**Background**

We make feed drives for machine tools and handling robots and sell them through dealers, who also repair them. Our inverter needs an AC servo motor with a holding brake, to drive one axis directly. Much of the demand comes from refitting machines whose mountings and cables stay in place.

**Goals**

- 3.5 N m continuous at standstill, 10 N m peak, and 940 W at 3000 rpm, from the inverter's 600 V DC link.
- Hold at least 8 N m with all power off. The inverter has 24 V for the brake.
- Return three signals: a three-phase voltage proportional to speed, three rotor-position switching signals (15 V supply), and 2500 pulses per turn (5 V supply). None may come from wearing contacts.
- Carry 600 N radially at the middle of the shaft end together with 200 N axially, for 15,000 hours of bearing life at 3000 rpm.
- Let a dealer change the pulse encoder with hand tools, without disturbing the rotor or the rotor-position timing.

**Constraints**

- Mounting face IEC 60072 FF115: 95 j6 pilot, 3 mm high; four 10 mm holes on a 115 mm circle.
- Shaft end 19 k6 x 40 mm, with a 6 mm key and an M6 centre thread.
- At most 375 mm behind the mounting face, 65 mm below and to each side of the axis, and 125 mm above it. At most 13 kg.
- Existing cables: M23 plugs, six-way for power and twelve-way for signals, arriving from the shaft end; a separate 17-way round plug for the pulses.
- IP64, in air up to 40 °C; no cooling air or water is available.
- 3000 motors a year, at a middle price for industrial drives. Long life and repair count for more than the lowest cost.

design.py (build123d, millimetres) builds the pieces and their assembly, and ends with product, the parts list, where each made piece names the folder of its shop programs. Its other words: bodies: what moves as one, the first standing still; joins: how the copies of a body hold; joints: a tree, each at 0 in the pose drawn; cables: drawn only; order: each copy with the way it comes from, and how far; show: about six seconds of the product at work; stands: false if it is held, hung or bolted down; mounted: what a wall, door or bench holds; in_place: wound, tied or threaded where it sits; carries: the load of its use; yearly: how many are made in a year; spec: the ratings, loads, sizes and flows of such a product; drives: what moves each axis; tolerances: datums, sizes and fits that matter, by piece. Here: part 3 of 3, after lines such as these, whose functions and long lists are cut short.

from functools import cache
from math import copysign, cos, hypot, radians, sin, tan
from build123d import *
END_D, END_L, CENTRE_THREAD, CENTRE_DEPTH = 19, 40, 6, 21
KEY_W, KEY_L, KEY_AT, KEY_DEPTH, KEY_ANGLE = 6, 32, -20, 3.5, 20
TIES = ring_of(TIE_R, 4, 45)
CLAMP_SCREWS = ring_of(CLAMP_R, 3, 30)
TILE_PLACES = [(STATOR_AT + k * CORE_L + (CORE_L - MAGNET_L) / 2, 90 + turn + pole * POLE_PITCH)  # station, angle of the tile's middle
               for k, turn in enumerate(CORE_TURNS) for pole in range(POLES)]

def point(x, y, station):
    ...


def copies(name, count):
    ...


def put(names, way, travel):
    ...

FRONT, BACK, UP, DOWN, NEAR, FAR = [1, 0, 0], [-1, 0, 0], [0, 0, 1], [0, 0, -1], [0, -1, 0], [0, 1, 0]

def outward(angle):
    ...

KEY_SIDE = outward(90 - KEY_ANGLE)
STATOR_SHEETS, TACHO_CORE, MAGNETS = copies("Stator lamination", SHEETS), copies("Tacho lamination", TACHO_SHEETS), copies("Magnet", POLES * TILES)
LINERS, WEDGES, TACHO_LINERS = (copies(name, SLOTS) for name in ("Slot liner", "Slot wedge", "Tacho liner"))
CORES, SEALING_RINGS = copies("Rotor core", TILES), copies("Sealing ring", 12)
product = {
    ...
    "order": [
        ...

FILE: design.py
        {"group": "drive end", "steps": [
            {"put": ["Shaft-1"]}, put("Balance disc-1", BACK, 190), put("Core key-1", KEY_SIDE, 25), *[put(ring, BACK, 190) for ring in CORES],
            *[put(tile, outward(angle - KEY_ANGLE), 10) for tile, (_, angle) in zip(MAGNETS, TILE_PLACES)], put("Balance disc-2", BACK, 90),
            {"put": ["Bandage-1"], "in_place": "wound"},
            put("Brake key-1", KEY_SIDE, 25), put(["Brake body-1", "Brake armature-1"], FRONT, 105),
            put(["Front bearing inner-1", "Front bearing outer-1"], FRONT, 70), put("Front circlip-1", FRONT, 55), put("Seal sleeve-1", FRONT, 55),
            put(["Rear bearing inner-1", "Rear bearing outer-1"], BACK, 70), put("Rear circlip-1", BACK, 60),
            {"group": "front shield", "steps": [{"put": ["Front shield-1"]}, put("Brake dowel-1", BACK, 40), put("Front O-ring-1", BACK, 10)]},
            put("@front shield", FRONT, 100), put(SEALING_RINGS[4:8], FRONT, 15), put(copies("Brake screw", 4), FRONT, 45)]},
        put("@drive end", FRONT, 220),
        {"group": "rear end", "steps": [
            {"put": ["Rear shield-1"]}, put("Rear O-ring-1", FRONT, 15), put("Wave washer-1", FRONT, 20), put(copies("Tie rod", 4), FRONT, 30)]},
        put("@rear end", BACK, 230),
        *[{"put": [f"Tie nut-{k + 1}"], "path": [[8, 0, 0], [0, -x / 3, y / 3]]} for k, (x, y) in enumerate(TIES)],
        {"group": "tacho rotor", "steps": [{"put": ["Tacho hub-1"]}, put("Tacho magnet ring-1", BACK, 35), put("Hall magnet ring-1", BACK, 20)]},
        put("@tacho rotor", BACK, 60), put("Hub screw-1", KEY_SIDE, 10),
        {"group": "tacho core", "steps": [
            {"put": TACHO_CORE[:1]}, *[put(sheet, BACK, 2) for sheet in TACHO_CORE[1:]], put(TACHO_LINERS, BACK, 15), {"put": ["Tacho winding-1"], "in_place": "wound"}]},
        {"group": "tacho stator", "steps": [{"put": ["Tacho carrier-1"]}, put("Tacho dowel-1", UP, 10), put("@tacho core", FRONT, 30)]},
        put("@tacho stator", BACK, 65), put(copies("Carrier washer", 3), BACK, 60), put(copies("Carrier screw", 3), BACK, 70),
        {"group": "board", "steps": [{"put": ["Hall board-1"]}, put(["Feedback socket-1", "Tacho socket-1"], BACK, 10)]},
        put("@board", BACK, 35),
        # the set screw is started in the hub on the bench, and tightened on the flat in sight, with the rear still open
        {"group": "coupling", "steps": [{"put": ["Coupling-1"]}, put("Coupling screw-1", KEY_SIDE, 10), put("Coupling spider-1", BACK, 10)]},
        put("@coupling", BACK, 25), put("Lead guard-1", BACK, 35), put(copies("Board screw", 3), BACK, 45), put("Tacho plug-1", BACK, 35),
        {"group": "connectors", "steps": [
            {"put": ["Connector plate-1"]}, put(copies("Connector O-ring", 2), UP, 5),
            put("Signal connector-1", UP, 15), put("Power connector-1", UP, 45), put(copies("Connector screw", 8), UP, 40)]},
        put("Plate gasket-1", UP, 45), put("@connectors", UP, 45), put(copies("Plate screw", 4), UP, 45), put("Feedback plug-1", BACK, 35),
        put("Toothed washer-1", BACK, 25), put("Earth lug-1", BACK, 25), put("Toothed washer-2", BACK, 25), put("Earth screw-1", BACK, 35),
        {"group": "encoder flange", "steps": [{"put": ["Encoder flange-1"]}, put("Shield gasket-1", FRONT, 10)]},
        put("@encoder flange", BACK, 10), put(SEALING_RINGS[8:], BACK, 10), put(copies("Flange screw", 4), BACK, 25),
        {"group": "encoder", "steps": [{"put": ["Encoder-1", "Encoder shaft-1"]}, put("Coupling-2", FRONT, 15), put("Coupling screw-2", KEY_SIDE, 30)]},
        put("@encoder", BACK, 35), *[{"put": [f"Encoder clamp-{k + 1}"], "path": [[0, -x / 10, y / 10], [-50, 0, 0]]} for k, (x, y) in enumerate(CLAMP_SCREWS)],
        put(copies("Clamp screw", 3), BACK, 50),
        {"group": "hood", "steps": [
            {"put": ["Hood-1"]}, put("Hood gasket-1", FRONT, 10),
            put("Connector O-ring-3", UP, 10), put("Encoder connector-1", UP, 20), put(copies("Outlet screw", 4), UP, 25)]},
        put("Encoder plug-1", UP, 10), put("Cable grip-1", BACK, 40), put(copies("Grip screw", 2), BACK, 45),
        put("@hood", BACK, 45), put(SEALING_RINGS[:4], BACK, 10),
        put([*copies("Upper hood screw", 2), *copies("Lower hood screw", 2)], BACK, 65),
        put("Shaft key-1", KEY_SIDE, 10), put(copies("Connector cap", 2), FRONT, 12), put("Outlet cap-1", UP, 20),
    ],
    "show": [{"move": {"shaft": 90}, "seconds": 0.8}, {"move": {"shaft": -180}, "seconds": 1.2}, {"move": {"shaft": 1080}, "seconds": 4}],
    "carries": [{"on": ["Shaft-1"], "newtons": 600}],
    "stands": False,
    "mounted": ["Front shield-1"],
    "spec": {
        "grams": 11700,
        "size": [380, 115, 168], "mates": [["Front shield-1", "PCD 115"]], "watts": 940, "ip": 64,
        "volts": 600,  # the inverter's link; brake, Hall board and encoder have their own 24, 15 and 5 V
        "loads": [{"on": "Shaft-1", "newtons": 600, "way": DOWN, "at": point(0, 0, -END_L / 2)},
                  {"on": "Shaft-1", "newtons": 200, "way": BACK, "at": point(0, 0, -END_L)}, {"joint": "shaft", "newton_metres": 10}],
    },
}
